Subject: compact electric slider for our dealers

We make motion components for builders of small assembly and test machines, and sell them through dealers. They keep asking for an electric linear slider that arrives ready to bolt on: a driven carriage with 200 mm of stroke and its motor built in, to lie flat or stand upright. We expect to sell about 2,000 a year. It is a middle-priced product, so cost matters, but not ahead of service life.

Lying flat, it should move 25 kg at 200 mm/s and 5 kg at 450 mm/s, starting and stopping at 0.3 g. Upright, it should lift 5 kg at 250 mm/s and 0.2 g. The table must carry 38.3 N m in roll and return to a taught point within 0.05 mm. A runaway at full speed, or a power cut while it stands upright, must not break it.

The body belongs to our 73 mm frame size. Everything except the lead must fit in 500 x 180 x 80 mm (length, width, height) and weigh no more than 5.5 kg. Our customers' machine faces have two lines of M5 holes, 40 mm apart, with rows 50 mm apart, clear and tapped in turn. Their tooling bolts on with four M5 screws, 61 mm apart across the travel and 50 mm along it.

Our controller is a separate box that we will match to your motor. It has 24 V and 48 W to give. The slider works indoors at 0 to 40 °C, among dust and small dry chips. Dealers must be able to change the motor without disturbing the carriage's guidance.

We have milling, turning, grinding and assembly in house, and regular suppliers for sheet metal, castings, forgings, extrusions, plastics, rubber, springs, heat treatment, plating, electronics and cable sets.

**Design reasoning**

**Thrust from 48 watts**

I start with the force at the carriage. The carriage with its fittings will weigh about 0.6 kg. Motor, pulleys and screw turn with it, and I estimate that they feel like another 7 kg. Flat with 25 kg, 0.3 g takes 32.6 x 2.94 = 96 N. Flat with 5 kg it takes 37 N. Upright with 5 kg, weight and 0.2 g together take 55 + 25 = 80 N. Friction adds perhaps 10 N to each.

A toothed belt could pull the carriage directly. On a 30-tooth pulley of 3 mm pitch, however, a motor with 0.45 N m pulls only 0.45 / 0.0143 = 31 N, less than the weight of 5 kg. A ball screw of 16 mm lead turns the same torque into 0.45 x 2π x 0.86 / 0.016 = 152 N. A 12 mm lead would push harder, but at 2,000 rpm it stops at 400 mm/s. The 16 mm lead reaches 533 mm/s. I choose a bought rolled screw, 12 mm in diameter, with a flanged nut.

The motor is a NEMA 23 hybrid stepper with 1.0 N m of holding torque. A servo would keep its torque at speed, but it costs more and the duty doesn't need it. I count on 27 W at the carriage, which leaves 135 N at 200 mm/s, 108 N at 250 and 60 N at 450. Each exceeds its demand.

**Where the motor goes**

The body needs a 50 mm flange for the screw's fixed bearings, a 328 mm base and an 18 mm front cover, 396 mm in all. The motor unit with encoder and slack cable is 126 mm long. In line, that makes 522 mm, which is too long. Folded underneath, it would break the 80 mm height. So it lies beside the body, and a belt stage of 50 mm brings the length to 446 mm.

The shafts must be at least 36.5 + 39 + 6.5 = 82 mm apart: half the body, half the motor unit, and the slide that lets the belt over the pulley rims. An 85-tooth belt of 3 mm pitch on two 30-tooth pulleys gives 82.5 mm. A pair of 1:1 gears at that distance would be 82.5 mm in diameter, higher than the whole slider may be.

The bracket is pulled outward with 78 N and locked, so each span has 39 N. The motor's peak of 0.85 N m makes a difference of 59 N between the spans, which still leaves about 10 N in the slack one. At the motor's face the pull bends the 8 mm shaft with 78 x 26.5 / 50.3 = 41 MPa, and with about 50 at the bearing inside.

If the driven pulley sat on the screw's end, the belt would pull 57.5 mm outside the fixed bearings and bend an 8 mm journal with 89 MPa at every turn. I give the pulley its own shaft between two 698 bearings in a milled housing. An Oldham coupling joins it to the screw and takes up small offsets.

**38 N m inside a 73 mm body**

A single bought rail, 15 mm wide, under the screw would see about 38.3 / 0.015 = 2,550 N a side in roll. With ball rows 56 mm apart, one in each wall of the base, it is 684 N. About 17 balls carry it at 45°, so each contact takes 684 / (17 x 0.707) = 57 N.

The balls are 4 mm, 45 to a circuit. They run between hardened 100Cr6 rails, 3.5 x 8 mm, pressed into grooves in base and carriage. Two moulded acetal caps on each side turn them back through a bore in the carriage. The rails are ground before they go in, so alignment rests on the grooves, and opposite grooves are milled in one set-up. Balls are picked in 0.002 mm steps to set the preload.

Base, carriage, flange, side covers and motor cover are 6063-T6 extrusions. At this volume I expect the dies to pay, and milling is left for seats, grooves and holes. The front cover and the pulley cover are A380 die castings, because both are thin cups that would otherwise be milled mostly to chips. Belt plate, housing and motor bracket are flat 6061-T6 blocks and are milled from bar.

**Runaways and power cuts**

A urethane tube, 22 x 14 x 20 mm, stands at each end, round the screw. Its stiffness is about 230 N/mm. The worst mistake is 25 kg at 533 mm/s: ½ x 33 x 0.533² = 4.7 J, which presses it in by 6.4 mm with 1.5 kN. The rear buffer can give 9 mm before anything else meets, the front one 7.5 mm. Two of the four M4 screws at each end sit in the base's walls, within 1.5 mm of the buffer's height, so the blow hardly levers the end block.

**Keeping chips out of the slot**

The carriage's neck passes through a slot between the side covers. Bellows that fold to a sixth would take 40 mm at each end of the carriage. A stainless strip, 48 x 0.1 mm, held down by magnets, needs only 23 mm. Acetal guides lift it 5.5 mm through the carriage, and sprung pads lay it down again.

**Feedback and lead**

A 200-line disc on the motor's rear shaft gives 800 counts a turn, or 0.02 mm. A 100-line disc would use 0.04 of the 0.05 mm allowed. No wire goes to the carriage. Motor and encoder cables leave through one bush and are tied to an anchor inside the cap, so a tug should stop short of the plugs inside, which a pull test must show. The outer plugs hang on their crimped contacts. Each cable has a slack loop for lifting the motor cover.

**Building and mending it**

Rails go in first. The carriage is filled with balls between two loading rails and pushed off them into the base. Flange, screw, front cover and side covers follow, then belt plate, pulley unit and motor unit. The strip and carriage cover close it.

To change a motor, a dealer removes the pulley cover and four bolts, pushes the motor 6.5 mm toward the body and lifts the belt off its pulley. The guide stays shut. For a new belt the pulley cap comes off too. It passes over the housing's bolt heads, so the housing keeps its place. The side covers' screws lie beyond the motor unit, so a short key reaches them with the motor fitted.

**Check against the request**

- Stroke: met, 200 mm, with 3 mm more to each buffer.
- Speeds and payloads: the thrust suffices on paper. The motor's torque at speed is to be tested.
- Roll, 38.3 N m: to be tested. I estimate 1,400 MPa on a true track, but life needs a trial.
- Return within 0.05 mm: to be tested. The coupling's two slots have 0.05 mm of play each, worth about 0.025 mm of travel, and the encoder sits on the motor's side of them. Points should be approached from one side.
- Runaway: to be tested. By calculation both buffers have room for it, but a tall load also pitches the carriage as it stops, and the guide must stand that.
- Power cut upright: missed. Without a brake the carriage runs down. With about 20 N of drag from guide, screw and unpowered motor I expect 7 J and 7.8 mm, which is still to be tested. Without any friction it would be 11 J and nearly 10 mm, more than the buffer has. The motor end must be at the bottom, as the front buffer has too little room for this. A falling 5 kg can also crush a hand, so before release the pulley shaft must get a spring-applied brake, and that must have caught 5 kg in a power cut. To hold 55 N at the carriage it needs 55 x 0.016 / 2π = 0.14 N m, and more to stop a load that is moving. I have yet to work out its size, a longer shaft and pulley cover within the 54 mm of spare length, a way for its wires to the lead, and its share of the 48 W. The model still lacks this brake.
- Size: met, 446 x 159 x 70 mm, with a 73 mm body.
- Mass: met, 4.7 kg.
- Hole patterns: met. The table has four M5 threads, 61 mm apart across the travel and 50 mm along it. In the base, M5 threads and 6 mm clear holes alternate in two lines 40 mm apart. Six rows keep the 50 mm pitch, and a seventh stands 30 mm from the last. The bolts from above need the strip and side covers off, with only 7 mm between side cover and motor unit, so the threads are the easier way.
- 24 V, 48 W: the motor takes 24 V and 2 A a phase. The draw is to be tested with the controller, which must also give the encoder 5 V.
- Dust, chips and 0 to 40 °C: to be tested. The encoder board on the motor may reach about 72 °C, so its parts must be rated for more than that.
- Motor change: met. Outside the motor unit, only the pulley cover, the belt and the unit's four bolts are touched, and none of them holds the guide. Afterwards the belt must be tensioned with 78 N again.
- Cost: not costed. Before release I need prices for the dies, moulds and bought parts.
- Service life: not shown. I have to ask you for a distance or a number of strokes, and then work out the lives of guide, screw, bearings, belt and strip.

design.py (build123d, millimetres) builds the pieces and their assembly, and ends with product, the parts list, where each made piece names the folder of its shop programs. Its other words: bodies: what moves as one, the first standing still; joins: how the copies of a body hold; joints: a tree, each at 0 in the pose drawn; stops: copies that meet at the end of a range; couples: gears, screws, belts and cables; cables: drawn only; order: each copy with the way it comes from, and how far; show: about six seconds of the product at work; stands: false if it is held, hung or bolted down; mounted: what a wall, door or bench holds; bends: pressed aside as the other moves; in_place: wound, tied or threaded where it sits; carries: the load of its use; yearly: how many are made in a year; spec: the ratings, loads, sizes and flows of such a product; drives: what moves each axis; tools: tool points with their payload; unit: two parts of one bought reducer or screw. Part 1 of 3:

FILE: design.py
"""Electric slider with folded-back stepper motor: 73 mm frame, 16 mm lead, 200 mm stroke.

 z runs along the travel, y from the mounting face (y = 0) to the table,
and x across, with the screw at x = 0 and the motor toward -x."""
import math

from build123d import *


# ---- Main sizes
STROKE, OVERTRAVEL, LEAD = 200, 3, 16
CASE_LENGTH, PLATE_THICK, FLANGE_LENGTH, BASE_LENGTH, FRONT_LENGTH = 40, 10, 50, 328, 18
Z_PLATE = CASE_LENGTH
Z_FLANGE = Z_PLATE + PLATE_THICK
Z_BASE = Z_FLANGE + FLANGE_LENGTH
Z_FRONT = Z_BASE + BASE_LENGTH
BODY_WIDTH, BASE_WIDTH, BODY_HEIGHT = 73, 71, 60
UNDERSIDE = 1  # end blocks stand clear of the machine face
SHOULDER_Y, SHOULDER_IN, SHOULDER_R, TOP_R, EDGE_R = 42, 7, 25, 5, 1
AXIS_Y = 32  # screw and motor shaft above the mounting face

# ---- Holes and fasteners
PITCH = {2: 0.4, 3: 0.5, 4: 0.7, 5: 0.8}  # ISO metric coarse
CLEAR = {2: 2.2, 3: 3.4, 4: 4.5}  # ISO 273 medium; fine for M2, whose screws locate the turnaround caps
COUNTERBORE_D, COUNTERBORE_DEPTH = 7.5, 4.5  # for M4 socket heads
LEAD_IN, SEAT_LEAD_IN = 0.3, 0.5
DRILL_POINT = 118
DOWEL_D, DOWEL_TIGHT, DOWEL_LENGTH, DOWEL_DEPTH = 3, 2.98, 10, 5  # ISO 2338, driven into one piece and H7 in the other
ROOT_FILLET = 0.5  # in the inside corners of mouldings
SLIP, PRESS = 0.03, 0.009  # comes off a pilot or shaft; goes on a bearing journal (m5)

# ---- Base
BAND_IN, BAND_OUT, BAND_RELIEF = 12.5, 26.5, 0.5
MARK_X, MARK_WIDTH = -8.5, 1
FLOOR_TOP, WALL_IN, WALL_TOP, REBATE_X, REBATE_Y = 12, 28.7, 37, 33.3, 28.5
HEAD_IN, HEAD_FOOT, HEAD_Y = 26, 29.5, 31.5  # each wall thickens at its top for the end screws
FLOOR_HOLLOW = (8, 6.3, 8, 6.5)  # x, y, width, height
MOUNT_SPAN, MOUNT_FIRST, MOUNT_PITCH, MOUNT_LAST = 40, 30, 50, 18
MOUNT_ROWS = [BASE_LENGTH - MOUNT_FIRST - k * MOUNT_PITCH for k in range(6)] + [MOUNT_LAST]
MOUNT_TAPPED = [(s * MOUNT_SPAN / 2, 0, z) for z in MOUNT_ROWS[::2] for s in (-1, 1)]
MOUNT_THROUGH = [(s * MOUNT_SPAN / 2, FLOOR_TOP, z) for z in MOUNT_ROWS[1::2] for s in (-1, 1)]
MOUNT_THREAD, MOUNT_D = 9, 6
MOUNT_BORE_D, MOUNT_BORE_DEPTH = 9.5, 5.5
LOCATE_D, LOCATE_DEPTH, LOCATE_STEP, LOCATE_SLOT = 4, 5, 15, 7  # for ISO 2338 dowels, H7
LOCATE_HOLES = [(0, BAND_RELIEF, z) for z in (MOUNT_ROWS[0], MOUNT_ROWS[0] - LOCATE_STEP, MOUNT_ROWS[4])]
END_Y, END_THREAD, WALL_SCREW_X, WALL_SCREW_Y = 7, 10.5, 29.7, 33.5
FLOOR_SCREWS = [(-16, END_Y), (16, END_Y)]
WALL_SCREWS = [(-WALL_SCREW_X, WALL_SCREW_Y), (WALL_SCREW_X, WALL_SCREW_Y)]  # level with the buffers, so that a blow has no lever
END_SCREWS = FLOOR_SCREWS + WALL_SCREWS
END_DOWELS = [(-30.5, END_Y), (30.5, END_Y)]
SIDE_SCREW_IN = 90  # past the motor cap, so that a side cover comes off with the motor fitted
SIDE_SCREW_Z = (SIDE_SCREW_IN, BASE_LENGTH - SIDE_SCREW_IN)

# ---- Ball guide
BALL_D, BALLS_A_ROW = 4, 45  # ISO 3290 grade 10, in gauge steps of 0.002; each carriage takes the gauge that gives PRELOAD
PRELOAD = 0.002  # on a ball's diameter
ROW_X, ROW_Y, TURN_R, RETURN_D = 28, 21, 4.3, 4.4
TURN_X, RETURN_X = ROW_X - TURN_R, ROW_X - 2 * TURN_R
RAIL_THICK, RAIL_WIDTH, RAIL_GAP, RAIL_EDGE_R, RAIL_PRESS = 3.5, 8, 0.8, 0.5, 0.02
RAIL_END_GAP, CARRIAGE_RAIL_END_GAP = 0.4, 0.25  # a sawn and hardened rail stays short of the faces that the end blocks and caps seat on
GROOVE_WIDTH, BASE_RAIL_LENGTH = RAIL_WIDTH - RAIL_PRESS, BASE_LENGTH - 2 * RAIL_END_GAP
# Gothic arch with four-point contact. The rated 38.3 N m in roll presses a ball with 57 N and 1400 MPa, and the
# tracks bear 490 N m at rest in pitch or yaw, where a run into a buffer asks 100
ARCH_R, CONTACT_ANGLE = 0.52 * BALL_D, 45
ARCH_OFF = ARCH_R - (BALL_D - PRELOAD) / 2  # from the ball's centre to that of each flank
MOUTH_EASE, MOUTH_LENGTH, CROWN_EASE, CROWN_LENGTH = 0.3, 1.5, 0.02, 6  # a ball finds the track, and takes its load, by degrees
TRACK_RELIEF_D, TRACK_RELIEF_AT = 1.5, 1.6  # run-out for the wheel and way for the grease, from the ball's centre
CAP_IN, CAP_OUT, CAP_WIDTH, CAP_FOOT, CAP_TUBE_R = 15.5, 28.2, 16, 3, 3.7
CAP_SCREW_X, CAP_SCREW_SPAN, CAP_THREAD = 22, 11.4, 6
SCOOP_TIP, SCOOP_ROOT, SCOOP_LAND, SCOOP_TOP = 29.5, 3.2, 1, 6.4
RETURN_GUIDE_R, RETURN_GUIDE_WIDTH, RETURN_GUIDE_PLAY = 3.7, 5.4, 0.1

# ---- Carriage
CARRIAGE_LENGTH, CARRIAGE_BOTTOM, CARRIAGE_SIDE, CARRIAGE_HIP = 80, 13, 27.3, 28
CARRIAGE_RAIL_LENGTH = CARRIAGE_LENGTH - 2 * CARRIAGE_RAIL_END_GAP
NECK_X, NECK_Y, WING_UNDER, WING_TOP, WING_LENGTH = 18, 42, 60.8, 64.8, 48
TABLE_Y, TABLE_IN, TABLE_LENGTH = 70, 25.5, 60
CARRIAGE_BORE, NECK_HOLLOW = 16, (10, 50.8, 10, 6.5)
TABLE_SPAN, TABLE_PITCH, TABLE_DOWEL_D, TABLE_DOWEL_DEPTH, TABLE_DOWEL_PITCH = 61, 50, 5, 5, 32  # blind, so that no dowel reaches a side cover
TABLE_TAPPED = [(a * TABLE_SPAN / 2, TABLE_Y, b * TABLE_PITCH / 2) for a in (-1, 1) for b in (-1, 1)]
TABLE_DOWELS = [(TABLE_SPAN / 2, TABLE_Y, b * TABLE_DOWEL_PITCH / 2) for b in (-1, 1)]
EAR_Y, EAR_SCREW_X, EAR_SCREW_Z = 66.5, 29.4, 35.5
EAR_SCREWS = [(a * EAR_SCREW_X, EAR_Y, b * EAR_SCREW_Z) for a in (-1, 1) for b in (-1, 1)]
GUIDE_SEAT_Y, GUIDE_SEAT_R, GUIDE_SCREW_Z, GUIDE_THREAD = 56, 3.5, 31, 5.5
GUIDE_SCREWS = [(0, GUIDE_SEAT_Y, b * GUIDE_SCREW_Z) for b in (-1, 1)]
CAP_SCREWS = [(a * CAP_SCREW_X, ROW_Y + b * CAP_SCREW_SPAN / 2) for a in (-1, 1) for b in (-1, 1)]

# ---- Ball screw and its bearings
SCREW_D, SCREW_ROOT, SCREW_GROOVE_ANGLE = 12, 10, 56
SPANNER_FLATS, SPANNER_GAP = 8, 1  # ISO 272; they hold the screw while its locknut is tightened
NUT_D, NUT_LENGTH, NUT_FLANGE, NUT_FLANGE_THICK, NUT_SCREW_PITCH, NUT_THREAD = 24, 36, 30, 6, 22.6, 9
NUT_SEAT_D = NUT_D + 0.5  # the nut floats on its screws until it has centred itself
FIXED_BEARING, FRONT_BEARING, PULLEY_BEARING = (8, 22, 7, 12.5), (6, 19, 6, 10.2), (8, 19, 6, 11.5)  # bore, outside, width, inner ring
RETAINER_SIZE, RETAINER_THICK, RETAINER_PILOT, RETAINER_BORE, RETAINER_PITCH, RETAINER_THREAD = 34, 5.8, 1.7, 17, 25, 8.5
RETAINER_GAP = 0.7  # it stands off the flange, so that its pilot clamps even the narrowest pair of ISO 492, 0.5 under size
RETAINER_SINK_D, RETAINER_SINK = 6, 3.2
COLLAR_D, COLLAR_LENGTH = 12, 3
LOCKNUT_FLATS, LOCKNUT_THICK, LOCKNUT_HEIGHT, LOCKNUT_CROWN = 13, 6.8, 9.2, (12.2, 10.4)  # ISO 10511
# Urethane of 90 Shore A, 230 N/mm or more. 25 kg at full speed (4.7 J) presses a buffer in by 6.4 mm with 1.5 kN, and 5 kg that
# runs down the whole stroke (7 J) by 7.8 mm with 1.8 kN. The front one has 7.5 mm before anything else meets, the rear one 9
BUFFER_D, BUFFER_BORE, BUFFER_LENGTH, BUFFER_SEAT, BUFFER_SEAT_D = 22, 14, 20, 3.5, 22.3
BUFFER_POCKET_D, BUFFER_POCKET = 26, 3  # in the carriage's rear end, with room to bulge
Z_RETAINER = Z_BASE + RETAINER_GAP
Z_FIXED = Z_RETAINER - RETAINER_PILOT - 2 * FIXED_BEARING[2]
Z_REAR_BUFFER = Z_RETAINER + RETAINER_THICK - BUFFER_SEAT
Z_HOME = Z_REAR_BUFFER + BUFFER_LENGTH - BUFFER_POCKET + OVERTRAVEL + CARRIAGE_LENGTH / 2  # middle of the carriage at home
Z_FRONT_BUFFER = Z_HOME + STROKE + OVERTRAVEL + CARRIAGE_LENGTH / 2 + NUT_FLANGE_THICK
Z_FRONT_BEARING = Z_FRONT_BUFFER + BUFFER_LENGTH

# ---- Flange
CHAMBER_D, SHOULDER_D, SHOULDER_THICK, ACCESS_D = 28, 18, 3, 6
FLANGE_HOLLOWS = [(0, 9, 18, 10), *[(s * x, *rest) for s in (-1, 1) for x, *rest in ((27, 19, 6, 16), (22, 51, 10, 8))]]
PLATE_SCREWS = [(a * 20, AXIS_Y + b * 10) for a in (-1, 1) for b in (-1, 1)]
PLATE_DOWELS = [(a * 20, AXIS_Y) for a in (-1, 1)]
PLATE_THREAD = 9.5

# ---- Front cover
FRONT_EDGE, FRONT_SLOPE_Y, FRONT_ROUND, FRONT_CROWN = 16, 12, 2.5, 0.7
NOTCH_WIDTH, NOTCH_FLOOR = 8.4, 12.5
FRONT_WALL, OUTER_DRAFT, INNER_DRAFT = 2.5, 1, 2.5
BOSS_D, BOSS_CORE, SCREW_BOSS_D, CLAMP_BOSS_D, CLAMP_BOSS_Y, RIB = 26, 18.2, 11.5, 7, 56.5, 2
SCREW_CORE, CAST_FILLET, BOSS_DRAFT, CORE_DRAFT = 4, 0.8, 1.2, 1.9
DOWEL_BOSS_D, FRONT_BUFFER_SEAT = 6.5, Z_FRONT_BEARING - Z_FRONT

# ---- Side covers, dust strip and carriage cover
SIDE_GAP, SIDE_WALL, SLOT_X, LIP_THICK, LEDGE_X, LEDGE_THICK = 0.2, 1.8, 19, 3, 31, 1.5
SIDE_LENGTH = BASE_LENGTH - 2 * SIDE_GAP
MAGNET_X, MAGNET_WIDTH, MAGNET_THICK, MAGNET_GROOVE = 22, 3, 1.5, 3.2
LOW_HEAD_BORE, LOW_HEAD_DEPTH = 6.5, 1.7
STRIP_WIDTH, STRIP_THICK, STRIP_LIFT, STRIP_CREST, STRIP_R, STRIP_ANGLE = 48, 0.1, 5.5, 18, 60, 15
STRIP_END, STRIP_SLOT = 5, 6
CLAMP_WIDTH, CLAMP_THICK, CLAMP_R, CLAMP_SPAN, CLAMP_THREAD = 7, 1.5, 2, 24, 5.5
Z_CLAMPS = (Z_FLANGE + 10, Z_FRONT + 12)  # the front one leaves the buffer its room to give
GUIDE_WIDTH, GUIDE_LENGTH, GUIDE_FOOT, RUNNER_WIDTH, RUNNER_X = 32, 14, 2, 1.8, (-14, -6, 6, 14)
HOOD_LENGTH, HOOD_TOP, HOOD_WALL, HOOD_R, HOOD_ROUND, HOOD_GAP, HOOD_RIB = 126, 69.5, 2, 5, 2.5, 0.4, 1.2
PAD_Z, PAD_LENGTH, PAD_WIDTH, PAD_THICK, PAD_PLAY = 58, 44, 5.4, 2, 0.2
PAD_ROUND, PAD_RIB, PAD_RIB_HEIGHT, PAD_RIB_PITCH = 0.8, 1.6, 3.5, 20
PEG_D, PEG_HEIGHT, SPRING_SPAN = 2.8, 1.8, 28
SPRING_D, SPRING_WIRE, SPRING_COILS, SPRING_FREE = 4, 0.4, 4, 7.5  # 5 N on a pad, which the strip lifts with 1 N
PAD_Y = BODY_HEIGHT + STRIP_THICK
SPRING_FITTED = HOOD_TOP - HOOD_WALL - PAD_Y - PAD_THICK
SINK_D, MOTOR_SINK_D, MOTOR_SINK = 6.8, 9.4, 0.2  # for ISO 10642 M3, and for M4 with its head that far under the face

# ---- Belt stage
BELT_PITCH, BELT_TEETH, BELT_WIDTH, BELT_BACK, BELT_TOOTH_R, BELT_TOOTH_AT = 3, 85, 15, 1.1, 0.85, 13.75
PULLEY_TEETH, PULLEY_D, PULLEY_WIDTH = 30, 27.9, 17  # S3M
PITCH_R = PULLEY_TEETH * BELT_PITCH / (2 * math.pi)
FLANK_R, FLANK_SPAN, TOOTH_HEIGHT, TOOTH_TIP_R, TOOTH_ROOT_R = 1.975, 1.95, 1.11, 0.28, 0.15  # groove for an S3M belt
MOTOR_X = -(BELT_TEETH - PULLEY_TEETH) * BELT_PITCH / 2
# The belt runs as near to the motor as the plate allows. Its 78 N bend the motor's shaft with 50 MPa and load its front bearing with 120 N
Z_BELT = 27.5
RIM_D, RIM_THICK, RIM_SEAT_D, RIM_PLAY, BEAD_HIGH, BEAD_OUT, STAKE_R, STAKE_WIDTH, STAKE_DEPTH = 31, 1, 22, 0.1, 0.5, 0.4, 10.2, 1, 0.44
PULLEY_HALF = PULLEY_WIDTH / 2 + RIM_THICK + BEAD_HIGH
PULLEY_HUB_D, PULLEY_HUB_LENGTH, DRIVEN_BORE, DRIVEN_PRESS = 18, 10, 10, 0.02  # H7/p6
KEY_SIZE, KEY_LENGTH, KEY_SEAT, KEYWAY = 3, 12, 1.8, 1.4  # DIN 6885 A; depths in shaft and pulley
PULLEY_SCREW_Z = PULLEY_HALF + PULLEY_HUB_LENGTH / 2
FLAT = 0.5  # depth of the flats under set screws
HOUSING_X, HOUSING_Y, HOUSING_R, HOUSING_LENGTH, HOUSING_FLOOR, HOUSING_PILOT = 48, 52, 3, 28, 2, 6
CAVITY_D, MOUTH_WIDTH, BEARING_LIP_D = 38, 33, 16
PULLEY_CAP_THICK, PULLEY_CAP_PILOT, BOLT_HEAD_HOLE = 5, 2.5, 6
HOUSING_BOLTS = [(a * 19, b * 21) for a in (-1, 1) for b in (-1, 1)]
PULLEY_CAP_SCREWS = [(a * 9, b * 22) for a in (-1, 1) for b in (-1, 1)]
PULLEY_CAP_THREAD, END_FLOAT = 6, 0.2
Z_HOUSING = Z_PLATE - HOUSING_LENGTH
Z_OUTER_BEARING = Z_HOUSING + PULLEY_CAP_PILOT - PULLEY_BEARING[2]
Z_INNER_BEARING = Z_PLATE - HOUSING_FLOOR + SEAT_LEAD_IN
SHAFT_COLLAR_D = 11.5
HUB_D, HUB_BORE, HUB_LENGTH, HUB_FLAT_LENGTH, LUG_WIDTH, LUG_HEIGHT = 20, 6, 8, 6, 5, 3
DISC_LENGTH, DISC_BORE, DISC_SLOT, DISC_SLOT_DEPTH, DISC_PLAY = 8, 7, 5.05, 3.2, 0.25
Z_HUB = Z_PLATE + HOUSING_PILOT + 1
Z_DISC = Z_HUB + HUB_LENGTH + DISC_PLAY
Z_SCREW_HUB = Z_DISC + DISC_LENGTH + DISC_PLAY + HUB_LENGTH
Z_ACCESS = Z_SCREW_HUB - HUB_LENGTH / 2

# ---- Belt plate and pulley cover
CASE_WIDTH, CASE_HEIGHT, CASE_R = 158, 63, 1.5
CASE_X = (BASE_WIDTH - CASE_WIDTH) / 2
CASE_WALL, CASE_DRAFT, CASE_RIB_HEIGHT, CASE_RIBS = 2.2, 0.8, 2, (-25, 5)
POST_LENGTH, POST_FLATS, POST_STUD, POST_BOSS_D, POST_RECESS_D, POST_RECESS = 35, 5.5, 6, 11, 7, 3
POSTS = [(CASE_X + a * 72, AXIS_Y + b * 11) for a in (-1, 1) for b in (-1, 1)]
MOTOR_WINDOW, BELT_SLACK, BELT_TAKE_UP = 36, 4, 0.5  # on its bolts the motor slides in until the belt is slack
TENSION_TRAVEL, SLOTS_AT = BELT_SLACK + BELT_TAKE_UP, (MOTOR_X + (BELT_SLACK - BELT_TAKE_UP) / 2, AXIS_Y)
TENSION_BOLTS = [(a * 32.5, b * 21) for a in (-1, 1) for b in (-1, 1)]
TENSION_THREAD = 11

# ---- Motor unit
POD_WIDTH, POD_HEIGHT, POD_R, BRACKET_LENGTH, TUBE_LENGTH, END_CAP_THICK = 78, 62, 2, 25, 99, 2
END_CAP_SCREWS = [(a * 35.5, b * 27.5) for a in (-1, 1) for b in (-1, 1)]
TUBE_WALL, CORNER_RIB, PORT_SLIT, END_CAP_SCREW_LENGTH, END_CAP_THREAD = 1.6, 7, 2.2, 110, 10.5
BRACKET_FLOOR, MOTOR_POCKET, MOTOR_POCKET_R = 4, 57.4, 5.5
MOTOR_SIZE, MOTOR_BOLT_PITCH, MOTOR_PILOT_D, MOTOR_PILOT = 56.4, 47.14, 38.1, 1.6  # NEMA 23
MOTOR_LENGTH, MOTOR_BELL, MOTOR_CORNER, STACK_CORNER, MOTOR_THREAD = 76, 13, 4, 6, 9
MOTOR_SHAFT_D, MOTOR_SHAFT, REAR_SHAFT_D, REAR_SHAFT = 8, 36, 6, 13
ROTOR_D, AIR_GAP, YOKE_D, POLES, POLE_WIDTH, COIL_END = 32, 0.2, 50, 8, 6, 4
Z_MOTOR = Z_FLANGE + BRACKET_FLOOR
Z_REAR = Z_MOTOR + MOTOR_LENGTH
Z_TUBE = Z_FLANGE + BRACKET_LENGTH
Z_END_CAP = Z_TUBE + TUBE_LENGTH

# ---- Encoder
BOARD_D, BOARD_BORE, BOARD_THICK, BOARD_LIFT, BOARD_HOLE, REAR_BOSS_D, REAR_THREAD = 48, 10, 1.6, 3, 3.2, 6, 7
BOARD_SCREWS = [(0, -19), (0, 19)]
CODE_D, CODE_THICK, CODE_TRACK_R, CODE_ABOVE, CODE_HUB_D, CODE_HUB = 25, 0.5, 10.8, 3, 12, 5  # 200 lines at the sensor's 75 an inch
SOCKET_X, SOCKET = 19, (4.5, 13.9, 6)  # JST B6B-PH
CUP_D, CUP_HEIGHT, CUP_WALL, CUP_WINDOW, CUP_EAR_D, CUP_EAR_THICK = 54, 15.5, 1.5, (8, 16), 8, 2
CUP_SCREWS, EARTH_SCREW = [(-22.5, 22.5), (22.5, -22.5)], (22.5, 22.5)
MOTOR_SOCKET_X, MOTOR_SOCKET_Z, MOTOR_SOCKET = 32.5, 56, (5.75, 17.4, 7)  # JST B6B-XH
SOCKET_WALL, PLUG_PROUD, PLUG_GRIP, LUG_THICK = 0.7, 3, 0.05, 0.5
Z_BOARD = Z_REAR + BOARD_LIFT

# ---- Lead
SLEEVE_D, LEAD_SPAN = 6.6, 7
SLEEVE_TAIL = 8
MOTOR_CORES_D, ENCODER_CORES_D, MOTOR_LOOP_R, ENCODER_LOOP_R = 4, 3, 13, 10
BUSH_AT, BUSH_HEIGHT, BUSH_WIDTH, BUSH_TIP = (23, -4), 28, 10.5, 9
BUSH_NECK, BUSH_LIP = 9, 2
BOOT_NECK_D, BOOT_NECK, BOOT_WALL, BOOT_GRIP = 9.5, 20, 1, 0.1
TIE_WIDTH, TIE_THICK, TIE_HEAD = 2.5, 1, 4.5
ANCHOR_SCREW = (BUSH_AT[0], -17)
ANCHOR_WIDTH, ANCHOR_FOOT, ANCHOR_LEG, ANCHOR_SQUEEZE = 8, 5, 10, 0.6  # the tie is drawn that far into the sheaths
ANCHOR_LEG_Y = BUSH_AT[1] - (LEAD_SPAN + SLEEVE_D) / 2
BUNDLE_AT, BUNDLE_WAY, BUNDLE_ACROSS = (-52.5, 11, 257), (0.1, -0.5, 1), (1, 0.4, 0)
# Each branch: its cores; its side in bush and tie; its course below and above the tie; the start of its boot; its plug's mouth,
# pitch, yaw and roll; the plug's width, thickness and length; and how much of that the boot covers
MOTOR_END = dict(cores=MOTOR_CORES_D, side=-1, below=(-56.5, 19, 230), above=[(-52, 2, 276), (-35, -7, 291)], neck=(-14, -11, 291), mouth=(61, -17, 271), aim=(-22, 4, 14), plug=(21, 13, 30), covered=23)
ENCODER_END = dict(cores=ENCODER_CORES_D, side=1, below=(-52, 25, 228), above=[(-46, 2, 271), (-35, -14, 285)], neck=(-19, -23, 294), mouth=(61, -46, 315), aim=(20, 22, 16), plug=(27, 16, 34), covered=17)
PLUG_WALL, PLUG_MOUTH, PLUG_EAR, PLUG_EAR_LENGTH, PLUG_LATCH = 1.2, 7, 5, 3.5, (9, 6, 1.5)


# ---------------------------------------------------------------- sketches and holes that many pieces share
def profile(corners):
    """A flat face through corners (x, y) or (x, y, radius)."""
    with BuildSketch() as sketch:
        Polygon(*[c[:2] for c in corners], align=None)
        for x, y, *radius in corners:
            if radius:
                fillet(sketch.vertices().sort_by_distance((x, y, 0))[0], radius[0])
    return sketch.sketch


def both_sides(half):
    """The corners of a symmetric outline from those of its +x half."""
    return half + [(-x, *rest) for x, *rest in reversed(half)]


def square(pitch, y=0):
    return [(a * pitch / 2, y + b * pitch / 2) for a in (-1, 1) for b in (-1, 1)]


def polar(radius, angle):
    return radius * math.cos(math.radians(angle)), radius * math.sin(math.radians(angle))


def on_z(z, points):
    return [(x, y, z) for x, y in points]


def about(centre, points):
    return [(centre[0] + x, centre[1] + y) for x, y in points]


def facing(way, points):
    """Places at points, with their z axes along way."""
    return [Plane(p, z_dir=way).location for p in points]


def at_height(shapes, z):
    """Those edges or faces that lie flat at that height."""
    return shapes.filter_by(Plane.XY).filter_by_position(Axis.Z, z - SLIP, z + SLIP)


def turned(corners):
    """A solid of revolution about z through corners (radius, z)."""
    with BuildPart() as part:
        with BuildSketch(Plane.XZ):
            add(profile(corners))
        revolve(axis=Axis.Z)
    return part.part


def bore(steps, lead_in=0, point=False):
    """The room of a stepped hole (diameter, depth) below z = 0, with a chamfered mouth and a drill's point if asked."""
    mouth = steps[0][0] / 2
    corners, top = [(0, 0), (mouth + lead_in, 0)], lead_in
    for d, depth in steps:
        corners += [(d / 2, -top)] * (top > 0) + [(d / 2, -depth)]
        top = depth
    cone = d / 2 / math.tan(math.radians(DRILL_POINT / 2)) if point else 0
    return turned(corners + [(0, -top - cone)])


def drill_depth(m, thread):
    return thread + 3 * PITCH[m]


def tapped(m, thread, through=None):
    """A tapped hole: blind, or with its core drilled through a wall of that thickness."""
    core = [] if through == thread else [(m - PITCH[m], through or drill_depth(m, thread))]
    return bore([(m, thread)] + core, LEAD_IN, point=not through)


def dowelled(d=DOWEL_D, depth=DOWEL_DEPTH):
    """A blind reamed hole, drilled a little deeper."""
    return bore([(d, depth + 1), (round(d - 0.2, 1), depth + 1.5)], LEAD_IN, point=True)


def cut(room, way, points):
    """Takes that room out of the piece in hand, from faces that look along way."""
    with Locations(*facing(way, points)):
        add(room, mode=Mode.SUBTRACT)


UP, DOWN, TOP, UNDER, LEFT, RIGHT = (0, 0, 1), (0, 0, -1), (0, 1, 0), (0, -1, 0), (-1, 0, 0), (1, 0, 0)
ON_FLOOR = (Align.CENTER, Align.CENTER, Align.MIN)
HANGING = (Align.CENTER, Align.CENTER, Align.MAX)


def level(y):
    """A sketch plane at height y, seen from the table's side: its x is x, its y is -z."""
    return Plane((0, y, 0), x_dir=(1, 0, 0), z_dir=TOP)


def body_outline(width, top=BODY_HEIGHT, inset=0):
    """The section that flange, side covers and front cover have in common."""
    x = width / 2 - inset
    return both_sides([(x, UNDERSIDE + inset, EDGE_R + inset / 2), (x, SHOULDER_Y - inset / 5, SHOULDER_R - inset), (x - SHOULDER_IN + inset / 3, top - inset, TOP_R - inset)])


# ---------------------------------------------------------------- base and guide
def base_section(stock=0):
    """As extruded it has stock on the seating bands and in the rail grooves."""
    side, back, half = BASE_WIDTH / 2, ROW_X + RAIL_GAP / 2 + RAIL_THICK - stock, GROOVE_WIDTH / 2 - stock
    corners = both_sides([
        (BAND_IN - BAND_RELIEF, BAND_RELIEF), (BAND_IN, 0), *[(x, -stock) for x in (BAND_IN, BAND_OUT) if stock], (BAND_OUT, 0), (BAND_OUT + BAND_RELIEF, BAND_RELIEF),
        (side, BAND_RELIEF, 0.5), (side, REBATE_Y, 0.5), (REBATE_X, REBATE_Y), (REBATE_X, WALL_TOP, 0.5),
        (HEAD_IN, WALL_TOP, 0.5), (HEAD_IN, HEAD_Y, 1), (WALL_IN, HEAD_FOOT, 1),
        (WALL_IN, ROW_Y + half), (back, ROW_Y + half), (back, ROW_Y - half), (WALL_IN, ROW_Y - half), (WALL_IN, FLOOR_TOP, 1)])
    mark = [(MARK_X - MARK_WIDTH / 2, BAND_RELIEF), (MARK_X, BAND_RELIEF + MARK_WIDTH / 2), (MARK_X + MARK_WIDTH / 2, BAND_RELIEF)]
    with BuildSketch() as sketch:
        add(profile(corners + mark))
        x, y, width, height = FLOOR_HOLLOW
        with Locations((-x, y), (x, y)):
            RectangleRounded(width, height, 1.5, mode=Mode.SUBTRACT)
    return sketch.sketch


def make_base():
    with BuildPart() as base:
        extrude(base_section(), BASE_LENGTH)
        # Mounting face: M5 from below, 6 mm holes for bolts from inside, dowel holes and a dowel slot
        cut(tapped(5, MOUNT_THREAD, through=FLOOR_TOP), UNDER, MOUNT_TAPPED)
        cut(bore([(MOUNT_BORE_D, MOUNT_BORE_DEPTH), (MOUNT_D, FLOOR_TOP)]), TOP, MOUNT_THROUGH)
        cut(bore([(MOUNT_D, 1)], LEAD_IN), UNDER, [(x, 0, z) for x, _, z in MOUNT_THROUGH])
        cut(dowelled(LOCATE_D, LOCATE_DEPTH), UNDER, LOCATE_HOLES)
        with BuildSketch(level(0)):
            with Locations((0, -MOUNT_LAST)):
                SlotOverall(LOCATE_SLOT, LOCATE_D, rotation=90)
        extrude(amount=BAND_RELIEF + LOCATE_DEPTH, mode=Mode.SUBTRACT)
        # Ends: flange and front cover
        for z, way in ((0, DOWN), (BASE_LENGTH, UP)):
            cut(tapped(4, END_THREAD), way, on_z(z, END_SCREWS))
            cut(dowelled(DOWEL_TIGHT), way, on_z(z, END_DOWELS))
        # Walls: side covers
        for s in (-1, 1):
            cut(tapped(3, REBATE_X - HEAD_IN, through=REBATE_X - HEAD_IN), (s, 0, 0), [(s * REBATE_X, WALL_SCREW_Y, z) for z in SIDE_SCREW_Z])
    return base.part


def track_room(length):
    """The gothic arch: what the rounds of its two flanks have in common. Each widens toward the ends, by a crown and a mouth."""
    ends = [(ARCH_R + MOUTH_EASE, 0), (ARCH_R + CROWN_EASE, MOUTH_LENGTH), (ARCH_R, CROWN_LENGTH)]
    flank = turned([(0, 0), *ends, *[(r, length - z) for r, z in reversed(ends)], (0, length)])
    with BuildPart() as room:
        for s, mode in ((1, Mode.ADD), (-1, Mode.INTERSECT)):
            with Locations(polar(-ARCH_OFF, s * CONTACT_ANGLE)):
                add(flank, mode=mode)
    return room.part


def rail(length):
    """A steel track; the balls' centres run on the z axis, and the rail lies toward +x."""
    with BuildPart() as part:
        with BuildSketch():
            with Locations(((RAIL_GAP + RAIL_THICK) / 2, 0)):
                RectangleRounded(RAIL_THICK, RAIL_WIDTH, RAIL_EDGE_R)
            with Locations((TRACK_RELIEF_AT / 2, 0)):
                SlotCenterToCenter(TRACK_RELIEF_AT, TRACK_RELIEF_D, mode=Mode.SUBTRACT)
        extrude(amount=length)
        add(track_room(length), mode=Mode.SUBTRACT)
    return part.part


def make_base_rail():
    return rail(BASE_RAIL_LENGTH)


def make_carriage_rail():
    return rail(CARRIAGE_RAIL_LENGTH)


def carriage_section(stock=0):
    """As extruded it has stock on the table and in the rail grooves."""
    back, half, side = ROW_X - RAIL_GAP / 2 - RAIL_THICK + stock, GROOVE_WIDTH / 2 - stock, BASE_WIDTH / 2
    with BuildSketch() as sketch:
        add(profile(both_sides([
            (CARRIAGE_SIDE, CARRIAGE_BOTTOM, 1), (CARRIAGE_SIDE, ROW_Y - half), (back, ROW_Y - half), (back, ROW_Y + half), (CARRIAGE_SIDE, ROW_Y + half),
            (CARRIAGE_SIDE, CARRIAGE_HIP, 2), (NECK_X, NECK_Y, 5), (NECK_X, WING_UNDER, 0.8), (side, WING_UNDER, 0.5),
            (side, TABLE_Y + stock), (TABLE_IN, TABLE_Y + stock), (TABLE_IN, WING_TOP, 0.5)])))
        with Locations((0, AXIS_Y)):
            Circle(CARRIAGE_BORE / 2, mode=Mode.SUBTRACT)
        x, y, width, height = NECK_HOLLOW
        with Locations((-x, y), (x, y)):
            RectangleRounded(width, height, 2, mode=Mode.SUBTRACT)
    return sketch.sketch


def make_carriage():
    end = CARRIAGE_LENGTH / 2
    with BuildPart() as carriage:
        extrude(carriage_section(), end, both=True)
        # Seats of the strip guides
        with BuildSketch(level(GUIDE_SEAT_Y)):
            with Locations((0, -WING_LENGTH / 2 - end / 2), (0, WING_LENGTH / 2 + end / 2)):
                RectangleRounded(2 * TABLE_IN, end, GUIDE_SEAT_R)
        extrude(amount=TABLE_Y - GUIDE_SEAT_Y, mode=Mode.SUBTRACT)
        # The table's ends are cut back to ears under the carriage cover
        with Locations(*[(0, TABLE_Y, s * (TABLE_LENGTH + end) / 2) for s in (-1, 1)]):
            Box(BODY_WIDTH, 2 * (TABLE_Y - EAR_Y), end, mode=Mode.SUBTRACT)
        cut(tapped(5, TABLE_Y - WING_UNDER, through=TABLE_Y - WING_UNDER), TOP, TABLE_TAPPED)
        cut(dowelled(TABLE_DOWEL_D, TABLE_DOWEL_DEPTH), TOP, TABLE_DOWELS)
        cut(tapped(3, EAR_Y - WING_UNDER, through=EAR_Y - WING_UNDER), TOP, EAR_SCREWS)
        cut(tapped(3, GUIDE_THREAD), TOP, GUIDE_SCREWS)
        # Nut seat at the front, the buffer's pocket at the rear, return bores and turnaround caps
        cut(bore([(NUT_SEAT_D, NUT_LENGTH + 1)], SEAT_LEAD_IN), UP, [(0, AXIS_Y, end)])
        cut(tapped(4, NUT_THREAD), UP, on_z(end, square(NUT_SCREW_PITCH, AXIS_Y)))
        cut(bore([(BUFFER_POCKET_D, BUFFER_POCKET)], SEAT_LEAD_IN), DOWN, [(0, AXIS_Y, -end)])
        for way in (UP, DOWN):
            cut(bore([(RETURN_D, end)], LEAD_IN), way, on_z(way[2] * end, [(-RETURN_X, ROW_Y), (RETURN_X, ROW_Y)]))
            cut(tapped(2, CAP_THREAD), way, on_z(way[2] * end, CAP_SCREWS))
    return carriage.part


def turnaround_room():
    """The half ring that the balls turn in, open toward the carriage, and the seat of the return guide."""
    with BuildPart() as room:
        with BuildSketch():
            with Locations((TURN_R, 0)):
                Circle(RETURN_D / 2)
            Rectangle(TURN_R, RETURN_D, align=(Align.MIN, Align.CENTER))
            Rectangle(RETURN_GUIDE_R + RETURN_GUIDE_PLAY, RETURN_GUIDE_WIDTH + 2 * RETURN_GUIDE_PLAY, align=(Align.MIN, Align.CENTER))
        revolve(axis=Axis.Y, revolution_arc=-180)
    return room.part


def make_turnaround_cap():
    """Stands on the carriage's end at z = 0, with the middle of the turn at the origin and the base rail toward +x."""
    inner, outer, tip = CAP_IN - TURN_X, CAP_OUT - TURN_X, SCOOP_TIP - TURN_X
    with BuildPart() as cap:
        with BuildSketch():
            with Locations((TURN_R, 0)):
                Circle(CAP_TUBE_R)
            Rectangle(TURN_R, 2 * CAP_TUBE_R, align=(Align.MIN, Align.CENTER))
        revolve(axis=Axis.Y, revolution_arc=-180)
        with BuildSketch():
            with Locations(((inner + outer) / 2, 0)):
                RectangleRounded(outer - inner, CAP_WIDTH, 1)
        extrude(amount=CAP_FOOT)
        split(bisect_by=Plane((outer - 0.05, 0, 0), z_dir=(-1, 0, -math.tan(math.radians(OUTER_DRAFT)))))
        # The scoop reaches into the base rail's track and lifts the balls out
        with BuildSketch(Plane.XY.offset(SCOOP_TOP / 2)):
            add(profile([(outer - 1, -SCOOP_ROOT / 2), (outer, -SCOOP_ROOT / 2), (tip, -SCOOP_LAND / 2), (tip, SCOOP_LAND / 2), (outer, SCOOP_ROOT / 2), (outer - 1, SCOOP_ROOT / 2)]))
        extrude(amount=SCOOP_TOP / 2)
        add(turnaround_room(), mode=Mode.SUBTRACT)
        cut(bore([(CLEAR[2], CAP_FOOT)]), UP, [(CAP_SCREW_X - TURN_X, s * CAP_SCREW_SPAN / 2, CAP_FOOT) for s in (-1, 1)])
    return cap.part


def make_return_guide():
    """The inner half-round of a turnaround."""
    with BuildPart() as guide:
        with BuildSketch():
            Rectangle(RETURN_GUIDE_R, RETURN_GUIDE_WIDTH, align=(Align.MIN, Align.CENTER))
            with Locations((TURN_R, 0)):
                Circle(RETURN_D / 2, mode=Mode.SUBTRACT)
        revolve(axis=Axis.Y, revolution_arc=-180)
    return guide.part


def circuit():
    """The balls of the +x circuit as (stretch, x, z), about the carriage's middle."""
    end, turn = CARRIAGE_LENGTH / 2, math.pi * TURN_R
    lap, balls = CARRIAGE_LENGTH + turn, []
    for k in range(BALLS_A_ROW):
        back, s = divmod((k + 0.5) * 2 * lap / BALLS_A_ROW, lap)
        way, angle = -1 if back else 1, max(s - CARRIAGE_LENGTH, 0) / TURN_R
        stretch = (("track", "front turn"), ("return", "rear turn"))[int(back)][angle > 0]
        balls.append((stretch, TURN_X + way * TURN_R * math.cos(angle), way * (min(s, CARRIAGE_LENGTH) - end + TURN_R * math.sin(angle))))
    return balls


# ---------------------------------------------------------------- end blocks
def flange_section():
    with BuildSketch() as sketch:
        add(profile(body_outline(BASE_WIDTH)))
        with Locations((0, AXIS_Y)):
            Circle(SHOULDER_D / 2, mode=Mode.SUBTRACT)
        for x, y, width, height in FLANGE_HOLLOWS:
            with Locations((x, y)):
                RectangleRounded(width, height, 2.5, mode=Mode.SUBTRACT)
    return sketch.sketch


def clamp_screws(z):
    return [(s * CLAMP_SPAN / 2, BODY_HEIGHT, z) for s in (-1, 1)]


def make_flange():
    seat = Z_BASE - Z_FIXED
    with BuildPart() as flange:
        extrude(flange_section(), FLANGE_LENGTH)
        # Toward the base: the bearing pair and its retainer
        cut(bore([(FIXED_BEARING[1], seat)], SEAT_LEAD_IN), UP, [(0, AXIS_Y, FLANGE_LENGTH)])
        cut(tapped(3, RETAINER_THREAD), UP, on_z(FLANGE_LENGTH, square(RETAINER_PITCH, AXIS_Y)))
        cut(dowelled(), UP, on_z(FLANGE_LENGTH, END_DOWELS))
        # Toward the belt: the coupling's chamber, the screws into the base and those of the belt plate
        cut(bore([(CHAMBER_D, FLANGE_LENGTH - seat - SHOULDER_THICK)], SEAT_LEAD_IN), DOWN, [(0, AXIS_Y, 0)])
        cut(bore([(COUNTERBORE_D, COUNTERBORE_DEPTH), (CLEAR[4], FLANGE_LENGTH)]), DOWN, on_z(0, END_SCREWS))
        cut(tapped(4, PLATE_THREAD), DOWN, on_z(0, PLATE_SCREWS))
        cut(dowelled(DOWEL_TIGHT), DOWN, on_z(0, PLATE_DOWELS))
        # Under the dust strip: its clamp, and a way in for the coupling's key
        cut(tapped(3, CLAMP_THREAD), TOP, clamp_screws(Z_CLAMPS[0] - Z_FLANGE))
        cut(bore([(ACCESS_D, BODY_HEIGHT - AXIS_Y)], LEAD_IN), TOP, [(0, BODY_HEIGHT, Z_ACCESS - Z_FLANGE)])
    return flange.part


def make_retainer():
    """Clamps the outer rings of the bearing pair, and carries the rear buffer."""
    with BuildPart() as retainer:
        with BuildSketch():
            RectangleRounded(RETAINER_SIZE, RETAINER_SIZE, HOUSING_R)
        extrude(amount=RETAINER_THICK)
        Cylinder((FIXED_BEARING[1] - SLIP) / 2, RETAINER_PILOT, align=HANGING)
        chamfer(retainer.edges().group_by(Axis.Z)[0], LEAD_IN)
        cut(bore([(BUFFER_SEAT_D, BUFFER_SEAT), (RETAINER_BORE, RETAINER_THICK + RETAINER_PILOT)], SEAT_LEAD_IN), UP, [(0, 0, RETAINER_THICK)])
        cut(bore([(RETAINER_SINK_D, RETAINER_SINK), (CLEAR[3], RETAINER_THICK)]), UP, on_z(RETAINER_THICK, square(RETAINER_PITCH)))
    return retainer.part


def make_collar():
    with BuildPart() as collar:
        Cylinder(COLLAR_D / 2, COLLAR_LENGTH, align=ON_FLOOR)
        Hole((FIXED_BEARING[0] + 0.1) / 2)
        chamfer(collar.edges().filter_by(GeomType.CIRCLE), LEAD_IN)
    return collar.part


def make_buffer():
    with BuildPart() as buffer:
        Cylinder(BUFFER_D / 2, BUFFER_LENGTH, align=ON_FLOOR)
        Hole(BUFFER_BORE / 2)
    return buffer.part


def front_slope(inset=0):
    """The facet along the front cover's lower edge; its z looks outward."""
    rise = Vector(0, FRONT_SLOPE_Y - UNDERSIDE, FRONT_LENGTH - FRONT_EDGE)
    return Plane((0, UNDERSIDE, FRONT_EDGE - inset), z_dir=Vector(1, 0, 0).cross(rise))


def front_cover_room():
    with BuildPart() as room:
        extrude(profile(body_outline(BODY_WIDTH, BODY_HEIGHT + FRONT_CROWN, FRONT_WALL)), FRONT_LENGTH - FRONT_WALL, taper=INNER_DRAFT)
        split(bisect_by=front_slope(FRONT_WALL), keep=Keep.BOTTOM)
    return room.part


def front_cover_casting():
    """A ribbed cup with a bearing boss; its rim and all its bosses end at z = 0."""
    inside, side = FRONT_LENGTH - FRONT_WALL, BODY_WIDTH / 2
    with BuildPart() as room:
        add(front_cover_room())
        # Bosses for the screws and the strip clamp, each run out into the nearest wall, and a stop for each rail's end
        with BuildSketch():
            with Locations(*[(x, y - SCREW_BOSS_D / 2) for x, y in FLOOR_SCREWS]):
                SlotCenterToCenter(SCREW_BOSS_D, SCREW_BOSS_D, rotation=90)
            with Locations(*[(x + math.copysign(SCREW_BOSS_D / 2, x), y) for x, y in WALL_SCREWS]):
                SlotCenterToCenter(SCREW_BOSS_D, SCREW_BOSS_D)
            with Locations(*[(x, CLAMP_BOSS_Y + CLAMP_BOSS_D / 2) for x, _, _ in clamp_screws(0)]):
                SlotCenterToCenter(CLAMP_BOSS_D, CLAMP_BOSS_D, rotation=90)
            with Locations((-side, ROW_Y), (side, ROW_Y)):
                SlotCenterToCenter(2 * (side - ROW_X - RIB), RIB)
        extrude(amount=inside, taper=-INNER_DRAFT, mode=Mode.SUBTRACT)
        # A deep rib leads the buffer's blow to the screws in the walls; a shallow one crosses it
        for z, y, width, height in ((0, WALL_SCREW_Y, BODY_WIDTH, RIB), (inside / 2, AXIS_Y, RIB, BODY_WIDTH)):
            with BuildSketch(Plane.XY.offset(z)):
                with Locations((0, y)):
                    Rectangle(width, height)
            extrude(amount=inside, taper=-INNER_DRAFT, mode=Mode.SUBTRACT)
        # The boss for bearing and buffer
        for d, taper, mode in ((BOSS_D, -BOSS_DRAFT, Mode.SUBTRACT), (BOSS_CORE, CORE_DRAFT, Mode.ADD)):
            with BuildSketch():
                with Locations((0, AXIS_Y)):
                    Circle(d / 2)
            extrude(amount=inside, taper=taper, mode=mode)
        fillet(at_height(room.edges(), inside), CAST_FILLET)
        # The dowels' bosses fill the two lower corners
        with BuildSketch():
            with Locations(*[(x + math.copysign(DOWEL_BOSS_D / 2, x), y - DOWEL_BOSS_D / 2) for x, y in END_DOWELS]):
                RectangleRounded(2 * DOWEL_BOSS_D, 2 * DOWEL_BOSS_D, DOWEL_BOSS_D / 2)
        extrude(amount=inside, taper=-INNER_DRAFT, mode=Mode.SUBTRACT)
    with BuildPart() as casting:
        extrude(profile(body_outline(BODY_WIDTH, BODY_HEIGHT + FRONT_CROWN)), FRONT_LENGTH, taper=OUTER_DRAFT)
        fillet([e for e in casting.edges().group_by(Axis.Z)[-1] if e.center().Y > FRONT_SLOPE_Y], FRONT_ROUND)
        split(bisect_by=front_slope(), keep=Keep.BOTTOM)
        add(room.part, mode=Mode.SUBTRACT)
        # The lower screws' heads lie in notches that are open to the underside, the upper ones in round recesses
        with BuildSketch(Plane.XY.offset(NOTCH_FLOOR)):
            with Locations(*[(x, y - NOTCH_WIDTH / 2) for x, y in FLOOR_SCREWS]):
                SlotCenterToCenter(NOTCH_WIDTH, NOTCH_WIDTH, rotation=90)
            with Locations(*WALL_SCREWS):
                Circle(COUNTERBORE_D / 2)
        extrude(amount=FRONT_LENGTH - NOTCH_FLOOR, taper=-INNER_DRAFT, mode=Mode.SUBTRACT)
        # The screws' holes are cored, and drilled through afterwards
        with BuildSketch():
            with Locations(*END_SCREWS):
                Circle(SCREW_CORE / 2)
        extrude(amount=NOTCH_FLOOR - RIB, taper=INNER_DRAFT * 1.2, mode=Mode.SUBTRACT)
    return casting.part


def make_front_cover():
    with BuildPart() as cover:
        add(front_cover_casting())
        cut(bore([(BUFFER_SEAT_D, FRONT_BUFFER_SEAT), (FRONT_BEARING[1], FRONT_BUFFER_SEAT + FRONT_BEARING[2])], SEAT_LEAD_IN), DOWN, [(0, AXIS_Y, 0)])
        cut(bore([(CLEAR[4], NOTCH_FLOOR)]), DOWN, on_z(0, END_SCREWS))
        cut(dowelled(), DOWN, on_z(0, END_DOWELS))
        # The top is faced for the dust strip and its clamp, and the carriage cover passes over it
        with Locations((0, BODY_HEIGHT, 0)):
            Box(BODY_WIDTH, 2 * FRONT_CROWN, FRONT_LENGTH, align=(Align.CENTER, Align.MIN, Align.MIN), mode=Mode.SUBTRACT)
        cut(tapped(3, CLAMP_THREAD, through=2 * CLAMP_THREAD), TOP, clamp_screws(Z_CLAMPS[1] - Z_FRONT))
    return cover.part


# ---------------------------------------------------------------- side covers and dust strip
def side_cover_section():
    side, top, under = BODY_WIDTH / 2, BODY_HEIGHT, BODY_HEIGHT - LIP_THICK
    groove = [(MAGNET_X + a * MAGNET_GROOVE / 2, top - b * MAGNET_THICK) for a, b in ((1, 0), (1, 1), (-1, 1), (-1, 0))]
    return profile([
        (REBATE_X, REBATE_Y + SIDE_GAP, 0.4), (side, REBATE_Y + SIDE_GAP, 0.5), (side, SHOULDER_Y, SHOULDER_R), (side - SHOULDER_IN, top, TOP_R), *groove,
        (SLOT_X, top, 0.5), (SLOT_X, under, 0.5), (side - SHOULDER_IN - SIDE_WALL / 2, under, TOP_R - SIDE_WALL), (side - SIDE_WALL, SHOULDER_Y - SIDE_WALL / 5, SHOULDER_R / 2),
        (side - SIDE_WALL, WALL_TOP + LEDGE_THICK, 0.5), (LEDGE_X, WALL_TOP + LEDGE_THICK, 0.5), (LEDGE_X, WALL_TOP, 0.5), (REBATE_X, WALL_TOP)])


SIDE_HOLES = [(BODY_WIDTH / 2, WALL_SCREW_Y, z - BASE_LENGTH / 2) for z in SIDE_SCREW_Z]


def make_side_cover():
    with BuildPart() as cover:
        extrude(side_cover_section(), SIDE_LENGTH / 2, both=True)
        cut(bore([(LOW_HEAD_BORE, LOW_HEAD_DEPTH), (CLEAR[3], BODY_WIDTH / 2 - REBATE_X)]), RIGHT, SIDE_HOLES)
    return cover.part


def strip_ramp():
    """Length along the travel of the straight between the bends of each ramp, corner to corner, and how far a bend reaches from its corner."""
    return STRIP_LIFT / math.tan(math.radians(STRIP_ANGLE)), STRIP_R * math.tan(math.radians(STRIP_ANGLE / 2))


def make_dust_strip():
    """Flat when free; here as it is flexed with the carriage at home. x runs along the travel from the carriage's middle, z away from the body."""
    run, reach = strip_ramp()
    top, foot, middle = STRIP_CREST + reach, STRIP_CREST + reach + run, STRIP_THICK / 2
    first, last = Z_CLAMPS[0] - Z_HOME, Z_CLAMPS[1] - Z_HOME
    with BuildPart() as strip:
        with BuildLine(Plane.XZ) as path:
            FilletPolyline((first - STRIP_END, middle), (-foot, middle), (-top, STRIP_LIFT + middle), (top, STRIP_LIFT + middle), (foot, middle), (last + STRIP_END, middle), radius=STRIP_R)
        with BuildSketch(Plane.YZ.offset(first - STRIP_END)):
            Rectangle(STRIP_WIDTH, STRIP_THICK, align=(Align.CENTER, Align.MIN))
        sweep(path=path.wire())
        # Holes at the motor end; slots at the front, where its slack is set
        with BuildSketch():
            with Locations((first, -CLAMP_SPAN / 2), (first, CLAMP_SPAN / 2)):
                Circle(CLEAR[3] / 2)
            with Locations((last, -CLAMP_SPAN / 2), (last, CLAMP_SPAN / 2)):
                SlotOverall(STRIP_SLOT, CLEAR[3])
        extrude(amount=STRIP_THICK, mode=Mode.SUBTRACT)
    return strip.part


def make_strip_clamp():
    with BuildPart() as clamp:
        with BuildSketch():
            RectangleRounded(STRIP_WIDTH, CLAMP_WIDTH, CLAMP_R)
            with GridLocations(CLAMP_SPAN, 0, 2, 1):
                Circle(CLEAR[3] / 2, mode=Mode.SUBTRACT)
        extrude(amount=CLAMP_THICK)
    return clamp.part

def make_strip_guide():
    """Four runners that lift the strip. It stands on z = 0, with its screw at the origin and the carriage's middle toward -y."""
    start = WING_LENGTH / 2 - GUIDE_SCREW_Z
    radius = STRIP_R - STRIP_THICK / 2 - SLIP
    centre = (0, STRIP_CREST - GUIDE_SCREW_Z, BODY_HEIGHT + STRIP_LIFT + STRIP_THICK / 2 - STRIP_R - GUIDE_SEAT_Y)
    with BuildPart() as guide:
        with BuildSketch():
            with Locations((0, start + GUIDE_LENGTH / 2)):
                RectangleRounded(GUIDE_WIDTH, GUIDE_LENGTH, 1)
        extrude(amount=GUIDE_FOOT, taper=OUTER_DRAFT)
        with BuildSketch(Plane.XY.offset(GUIDE_FOOT)):
            with Locations(*[(x, start + GUIDE_LENGTH / 2) for x in RUNNER_X]):
                RectangleRounded(RUNNER_WIDTH, GUIDE_LENGTH - 3 * ROOT_FILLET, 0.7)
        extrude(amount=WING_TOP - GUIDE_SEAT_Y, taper=OUTER_DRAFT)
        fillet([e for wire in at_height(guide.faces(), GUIDE_FOOT)[0].inner_wires() for e in wire.edges()], ROOT_FILLET)
        with Locations(centre):
            Cylinder(radius, 2 * GUIDE_WIDTH, rotation=(0, 90, 0), mode=Mode.INTERSECT)
        Hole(CLEAR[3] / 2)
    return guide.part


def make_strip_pad():
    """Lays the strip back on the magnets."""
    with BuildPart() as pad:
        with BuildSketch():
            RectangleRounded(PAD_LENGTH, PAD_WIDTH, 1)
        extrude(amount=PAD_THICK)
        fillet(pad.edges().group_by(Axis.Z)[0], PAD_ROUND)
        with BuildSketch(Plane.XY.offset(PAD_THICK)):
            with GridLocations(SPRING_SPAN, 0, 2, 1):
                Circle(PEG_D / 2)
        extrude(amount=PEG_HEIGHT, taper=2 * INNER_DRAFT)
        # Ribs that guide it in its well
        with BuildSketch(Plane.XY.offset(PAD_THICK)):
            with GridLocations(PAD_RIB_PITCH, 0, 3, 1):
                Rectangle(PAD_RIB, PAD_WIDTH)
        extrude(amount=PAD_RIB_HEIGHT, taper=OUTER_DRAFT)
    return pad.part


def make_pad_spring():
    with BuildPart() as spring:
        Cylinder(SPRING_D / 2, SPRING_FITTED, align=ON_FLOOR)
        Hole(SPRING_D / 2 - SPRING_WIRE)
    return spring.part


HOOD_HEIGHT = HOOD_TOP - WING_UNDER


def carriage_cover_room():
    with BuildPart() as room:
        with BuildSketch():
            RectangleRounded(BASE_WIDTH - 2 * HOOD_WALL, HOOD_LENGTH - 2 * HOOD_WALL, HOOD_R - HOOD_WALL)
        extrude(amount=HOOD_HEIGHT - HOOD_WALL, taper=OUTER_DRAFT)
        fillet(room.edges().group_by(Axis.Z)[-1], HOOD_ROUND - HOOD_WALL)
        # The side walls give way to the carriage's ears
        with BuildSketch():
            Rectangle(BODY_WIDTH, CARRIAGE_LENGTH + 2 * HOOD_GAP)
        extrude(amount=EAR_Y - WING_UNDER, taper=OUTER_DRAFT)
    return room.part


def make_carriage_cover():
    """Its rim lies on z = 0, and y runs along the travel."""
    ceiling = HOOD_HEIGHT - HOOD_WALL
    screws = [(x, z) for x, _, z in EAR_SCREWS]
    with BuildPart() as cover:
        with BuildSketch():
            RectangleRounded(BASE_WIDTH, HOOD_LENGTH, HOOD_R)
        extrude(amount=HOOD_HEIGHT, taper=OUTER_DRAFT)
        fillet(cover.edges().group_by(Axis.Z)[-1], HOOD_ROUND)
        add(carriage_cover_room(), mode=Mode.SUBTRACT)
        # A well for each strip pad, and pegs for its springs
        for s in (-1, 1):
            with BuildSketch():
                with Locations((0, s * PAD_Z)):
                    Rectangle(PAD_LENGTH + 2 * (PAD_PLAY + HOOD_RIB), PAD_WIDTH + 2 * (PAD_PLAY + HOOD_RIB))
            extrude(amount=ceiling, taper=-OUTER_DRAFT / 2)
            with BuildSketch():
                with Locations((0, s * PAD_Z)):
                    RectangleRounded(PAD_LENGTH + 2 * PAD_PLAY, PAD_WIDTH + 2 * PAD_PLAY, 1)
            extrude(amount=ceiling, taper=OUTER_DRAFT / 2, mode=Mode.SUBTRACT)
        fillet(at_height(cover.edges(), ceiling).filter_by_position(Axis.X, -PAD_LENGTH / 2 - HOOD_RIB / 2, PAD_LENGTH / 2 + HOOD_RIB / 2), ROOT_FILLET)
        with BuildSketch(Plane.XY.offset(ceiling)):
            with GridLocations(SPRING_SPAN, 2 * PAD_Z, 2, 2):
                Circle(PEG_D / 2)
        extrude(amount=-PEG_HEIGHT, taper=2 * INNER_DRAFT)
        # Bosses on the carriage's ears
        with BuildSketch(Plane.XY.offset(EAR_Y - WING_UNDER)):
            with Locations(*screws):
                Circle(SINK_D / 2)
        extrude(amount=HOOD_WALL)
        with Locations(*on_z(HOOD_HEIGHT, screws)):
            CounterSinkHole(CLEAR[3] / 2, SINK_D / 2, counter_sink_angle=90)
        # Windows for the table
        with BuildSketch():
            with GridLocations(2 * (TABLE_IN - HOOD_GAP) + BASE_WIDTH / 4, 0, 2, 1):
                Rectangle(BASE_WIDTH / 4, TABLE_LENGTH + 2 * HOOD_GAP)
        extrude(amount=HOOD_HEIGHT, taper=-OUTER_DRAFT, mode=Mode.SUBTRACT)
    return cover.part


# ---------------------------------------------------------------- belt stage
def make_belt_plate():
    with BuildPart() as plate:
        with BuildSketch():
            with Locations((CASE_X, AXIS_Y)):
                RectangleRounded(CASE_WIDTH, CASE_HEIGHT, CASE_R)
            with Locations(SLOTS_AT):
                SlotCenterToCenter(TENSION_TRAVEL, MOTOR_WINDOW, mode=Mode.SUBTRACT)
                with Locations(*TENSION_BOLTS):
                    SlotCenterToCenter(TENSION_TRAVEL, CLEAR[4], mode=Mode.SUBTRACT)
        extrude(amount=PLATE_THICK)
        cut(bore([(CHAMBER_D, PLATE_THICK)], SEAT_LEAD_IN), DOWN, [(0, AXIS_Y, 0)])
        cut(bore([(COUNTERBORE_D, COUNTERBORE_DEPTH), (CLEAR[4], PLATE_THICK)]), DOWN, on_z(0, PLATE_SCREWS))
        cut(tapped(3, PLATE_THICK, through=PLATE_THICK), DOWN, on_z(0, POSTS + about((0, AXIS_Y), HOUSING_BOLTS)))
        cut(dowelled(), UP, on_z(PLATE_THICK, PLATE_DOWELS))
    return plate.part


def pulley_cover_room():
    with BuildPart() as room:
        with BuildSketch(Plane.XY.offset(CASE_LENGTH)):
            with Locations((CASE_X, AXIS_Y)):
                RectangleRounded(CASE_WIDTH - 2 * CASE_WALL, CASE_HEIGHT - 2 * CASE_WALL, CASE_R + 0.5)
        extrude(amount=CASE_WALL - CASE_LENGTH, taper=OUTER_DRAFT * 1.5)
    return room.part


def make_pulley_cover():
    seat = CASE_LENGTH - POST_LENGTH
    with BuildPart() as room:
        add(pulley_cover_room())
        # Ribs across the floor, and bosses under the posts
        with BuildSketch(Plane.XY.offset(CASE_WALL)):
            with Locations(*[(CASE_X + x, AXIS_Y) for x in CASE_RIBS]):
                Rectangle(RIB, CASE_HEIGHT)
        extrude(amount=CASE_RIB_HEIGHT, taper=2 * INNER_DRAFT, mode=Mode.SUBTRACT)
        with BuildSketch(Plane.XY.offset(CASE_WALL)):
            with Locations(*POSTS):
                Circle(POST_BOSS_D / 2)
        extrude(amount=seat - CASE_WALL, taper=2 * INNER_DRAFT, mode=Mode.SUBTRACT)
        fillet(room.edges().group_by(Axis.Z)[0], CAST_FILLET)
    with BuildPart() as cover:
        with BuildSketch(Plane.XY.offset(CASE_LENGTH)):
            with Locations((CASE_X, AXIS_Y)):
                RectangleRounded(CASE_WIDTH, CASE_HEIGHT, CASE_R)
        extrude(amount=-CASE_LENGTH, taper=CASE_DRAFT)
        fillet(cover.edges().group_by(Axis.Z)[0], CAST_FILLET)
        add(room.part, mode=Mode.SUBTRACT)
        # The screws' heads are recessed, so that the unit stands flat
        with BuildSketch():
            with Locations(*POSTS):
                Circle(POST_RECESS_D / 2)
        extrude(amount=POST_RECESS, taper=2 * INNER_DRAFT, mode=Mode.SUBTRACT)
        with BuildSketch(Plane.XY.offset(POST_RECESS)):
            with Locations(*POSTS):
                Circle(CLEAR[3] / 2)
        extrude(amount=seat - POST_RECESS, taper=-2 * INNER_DRAFT, mode=Mode.SUBTRACT)
    return cover.part
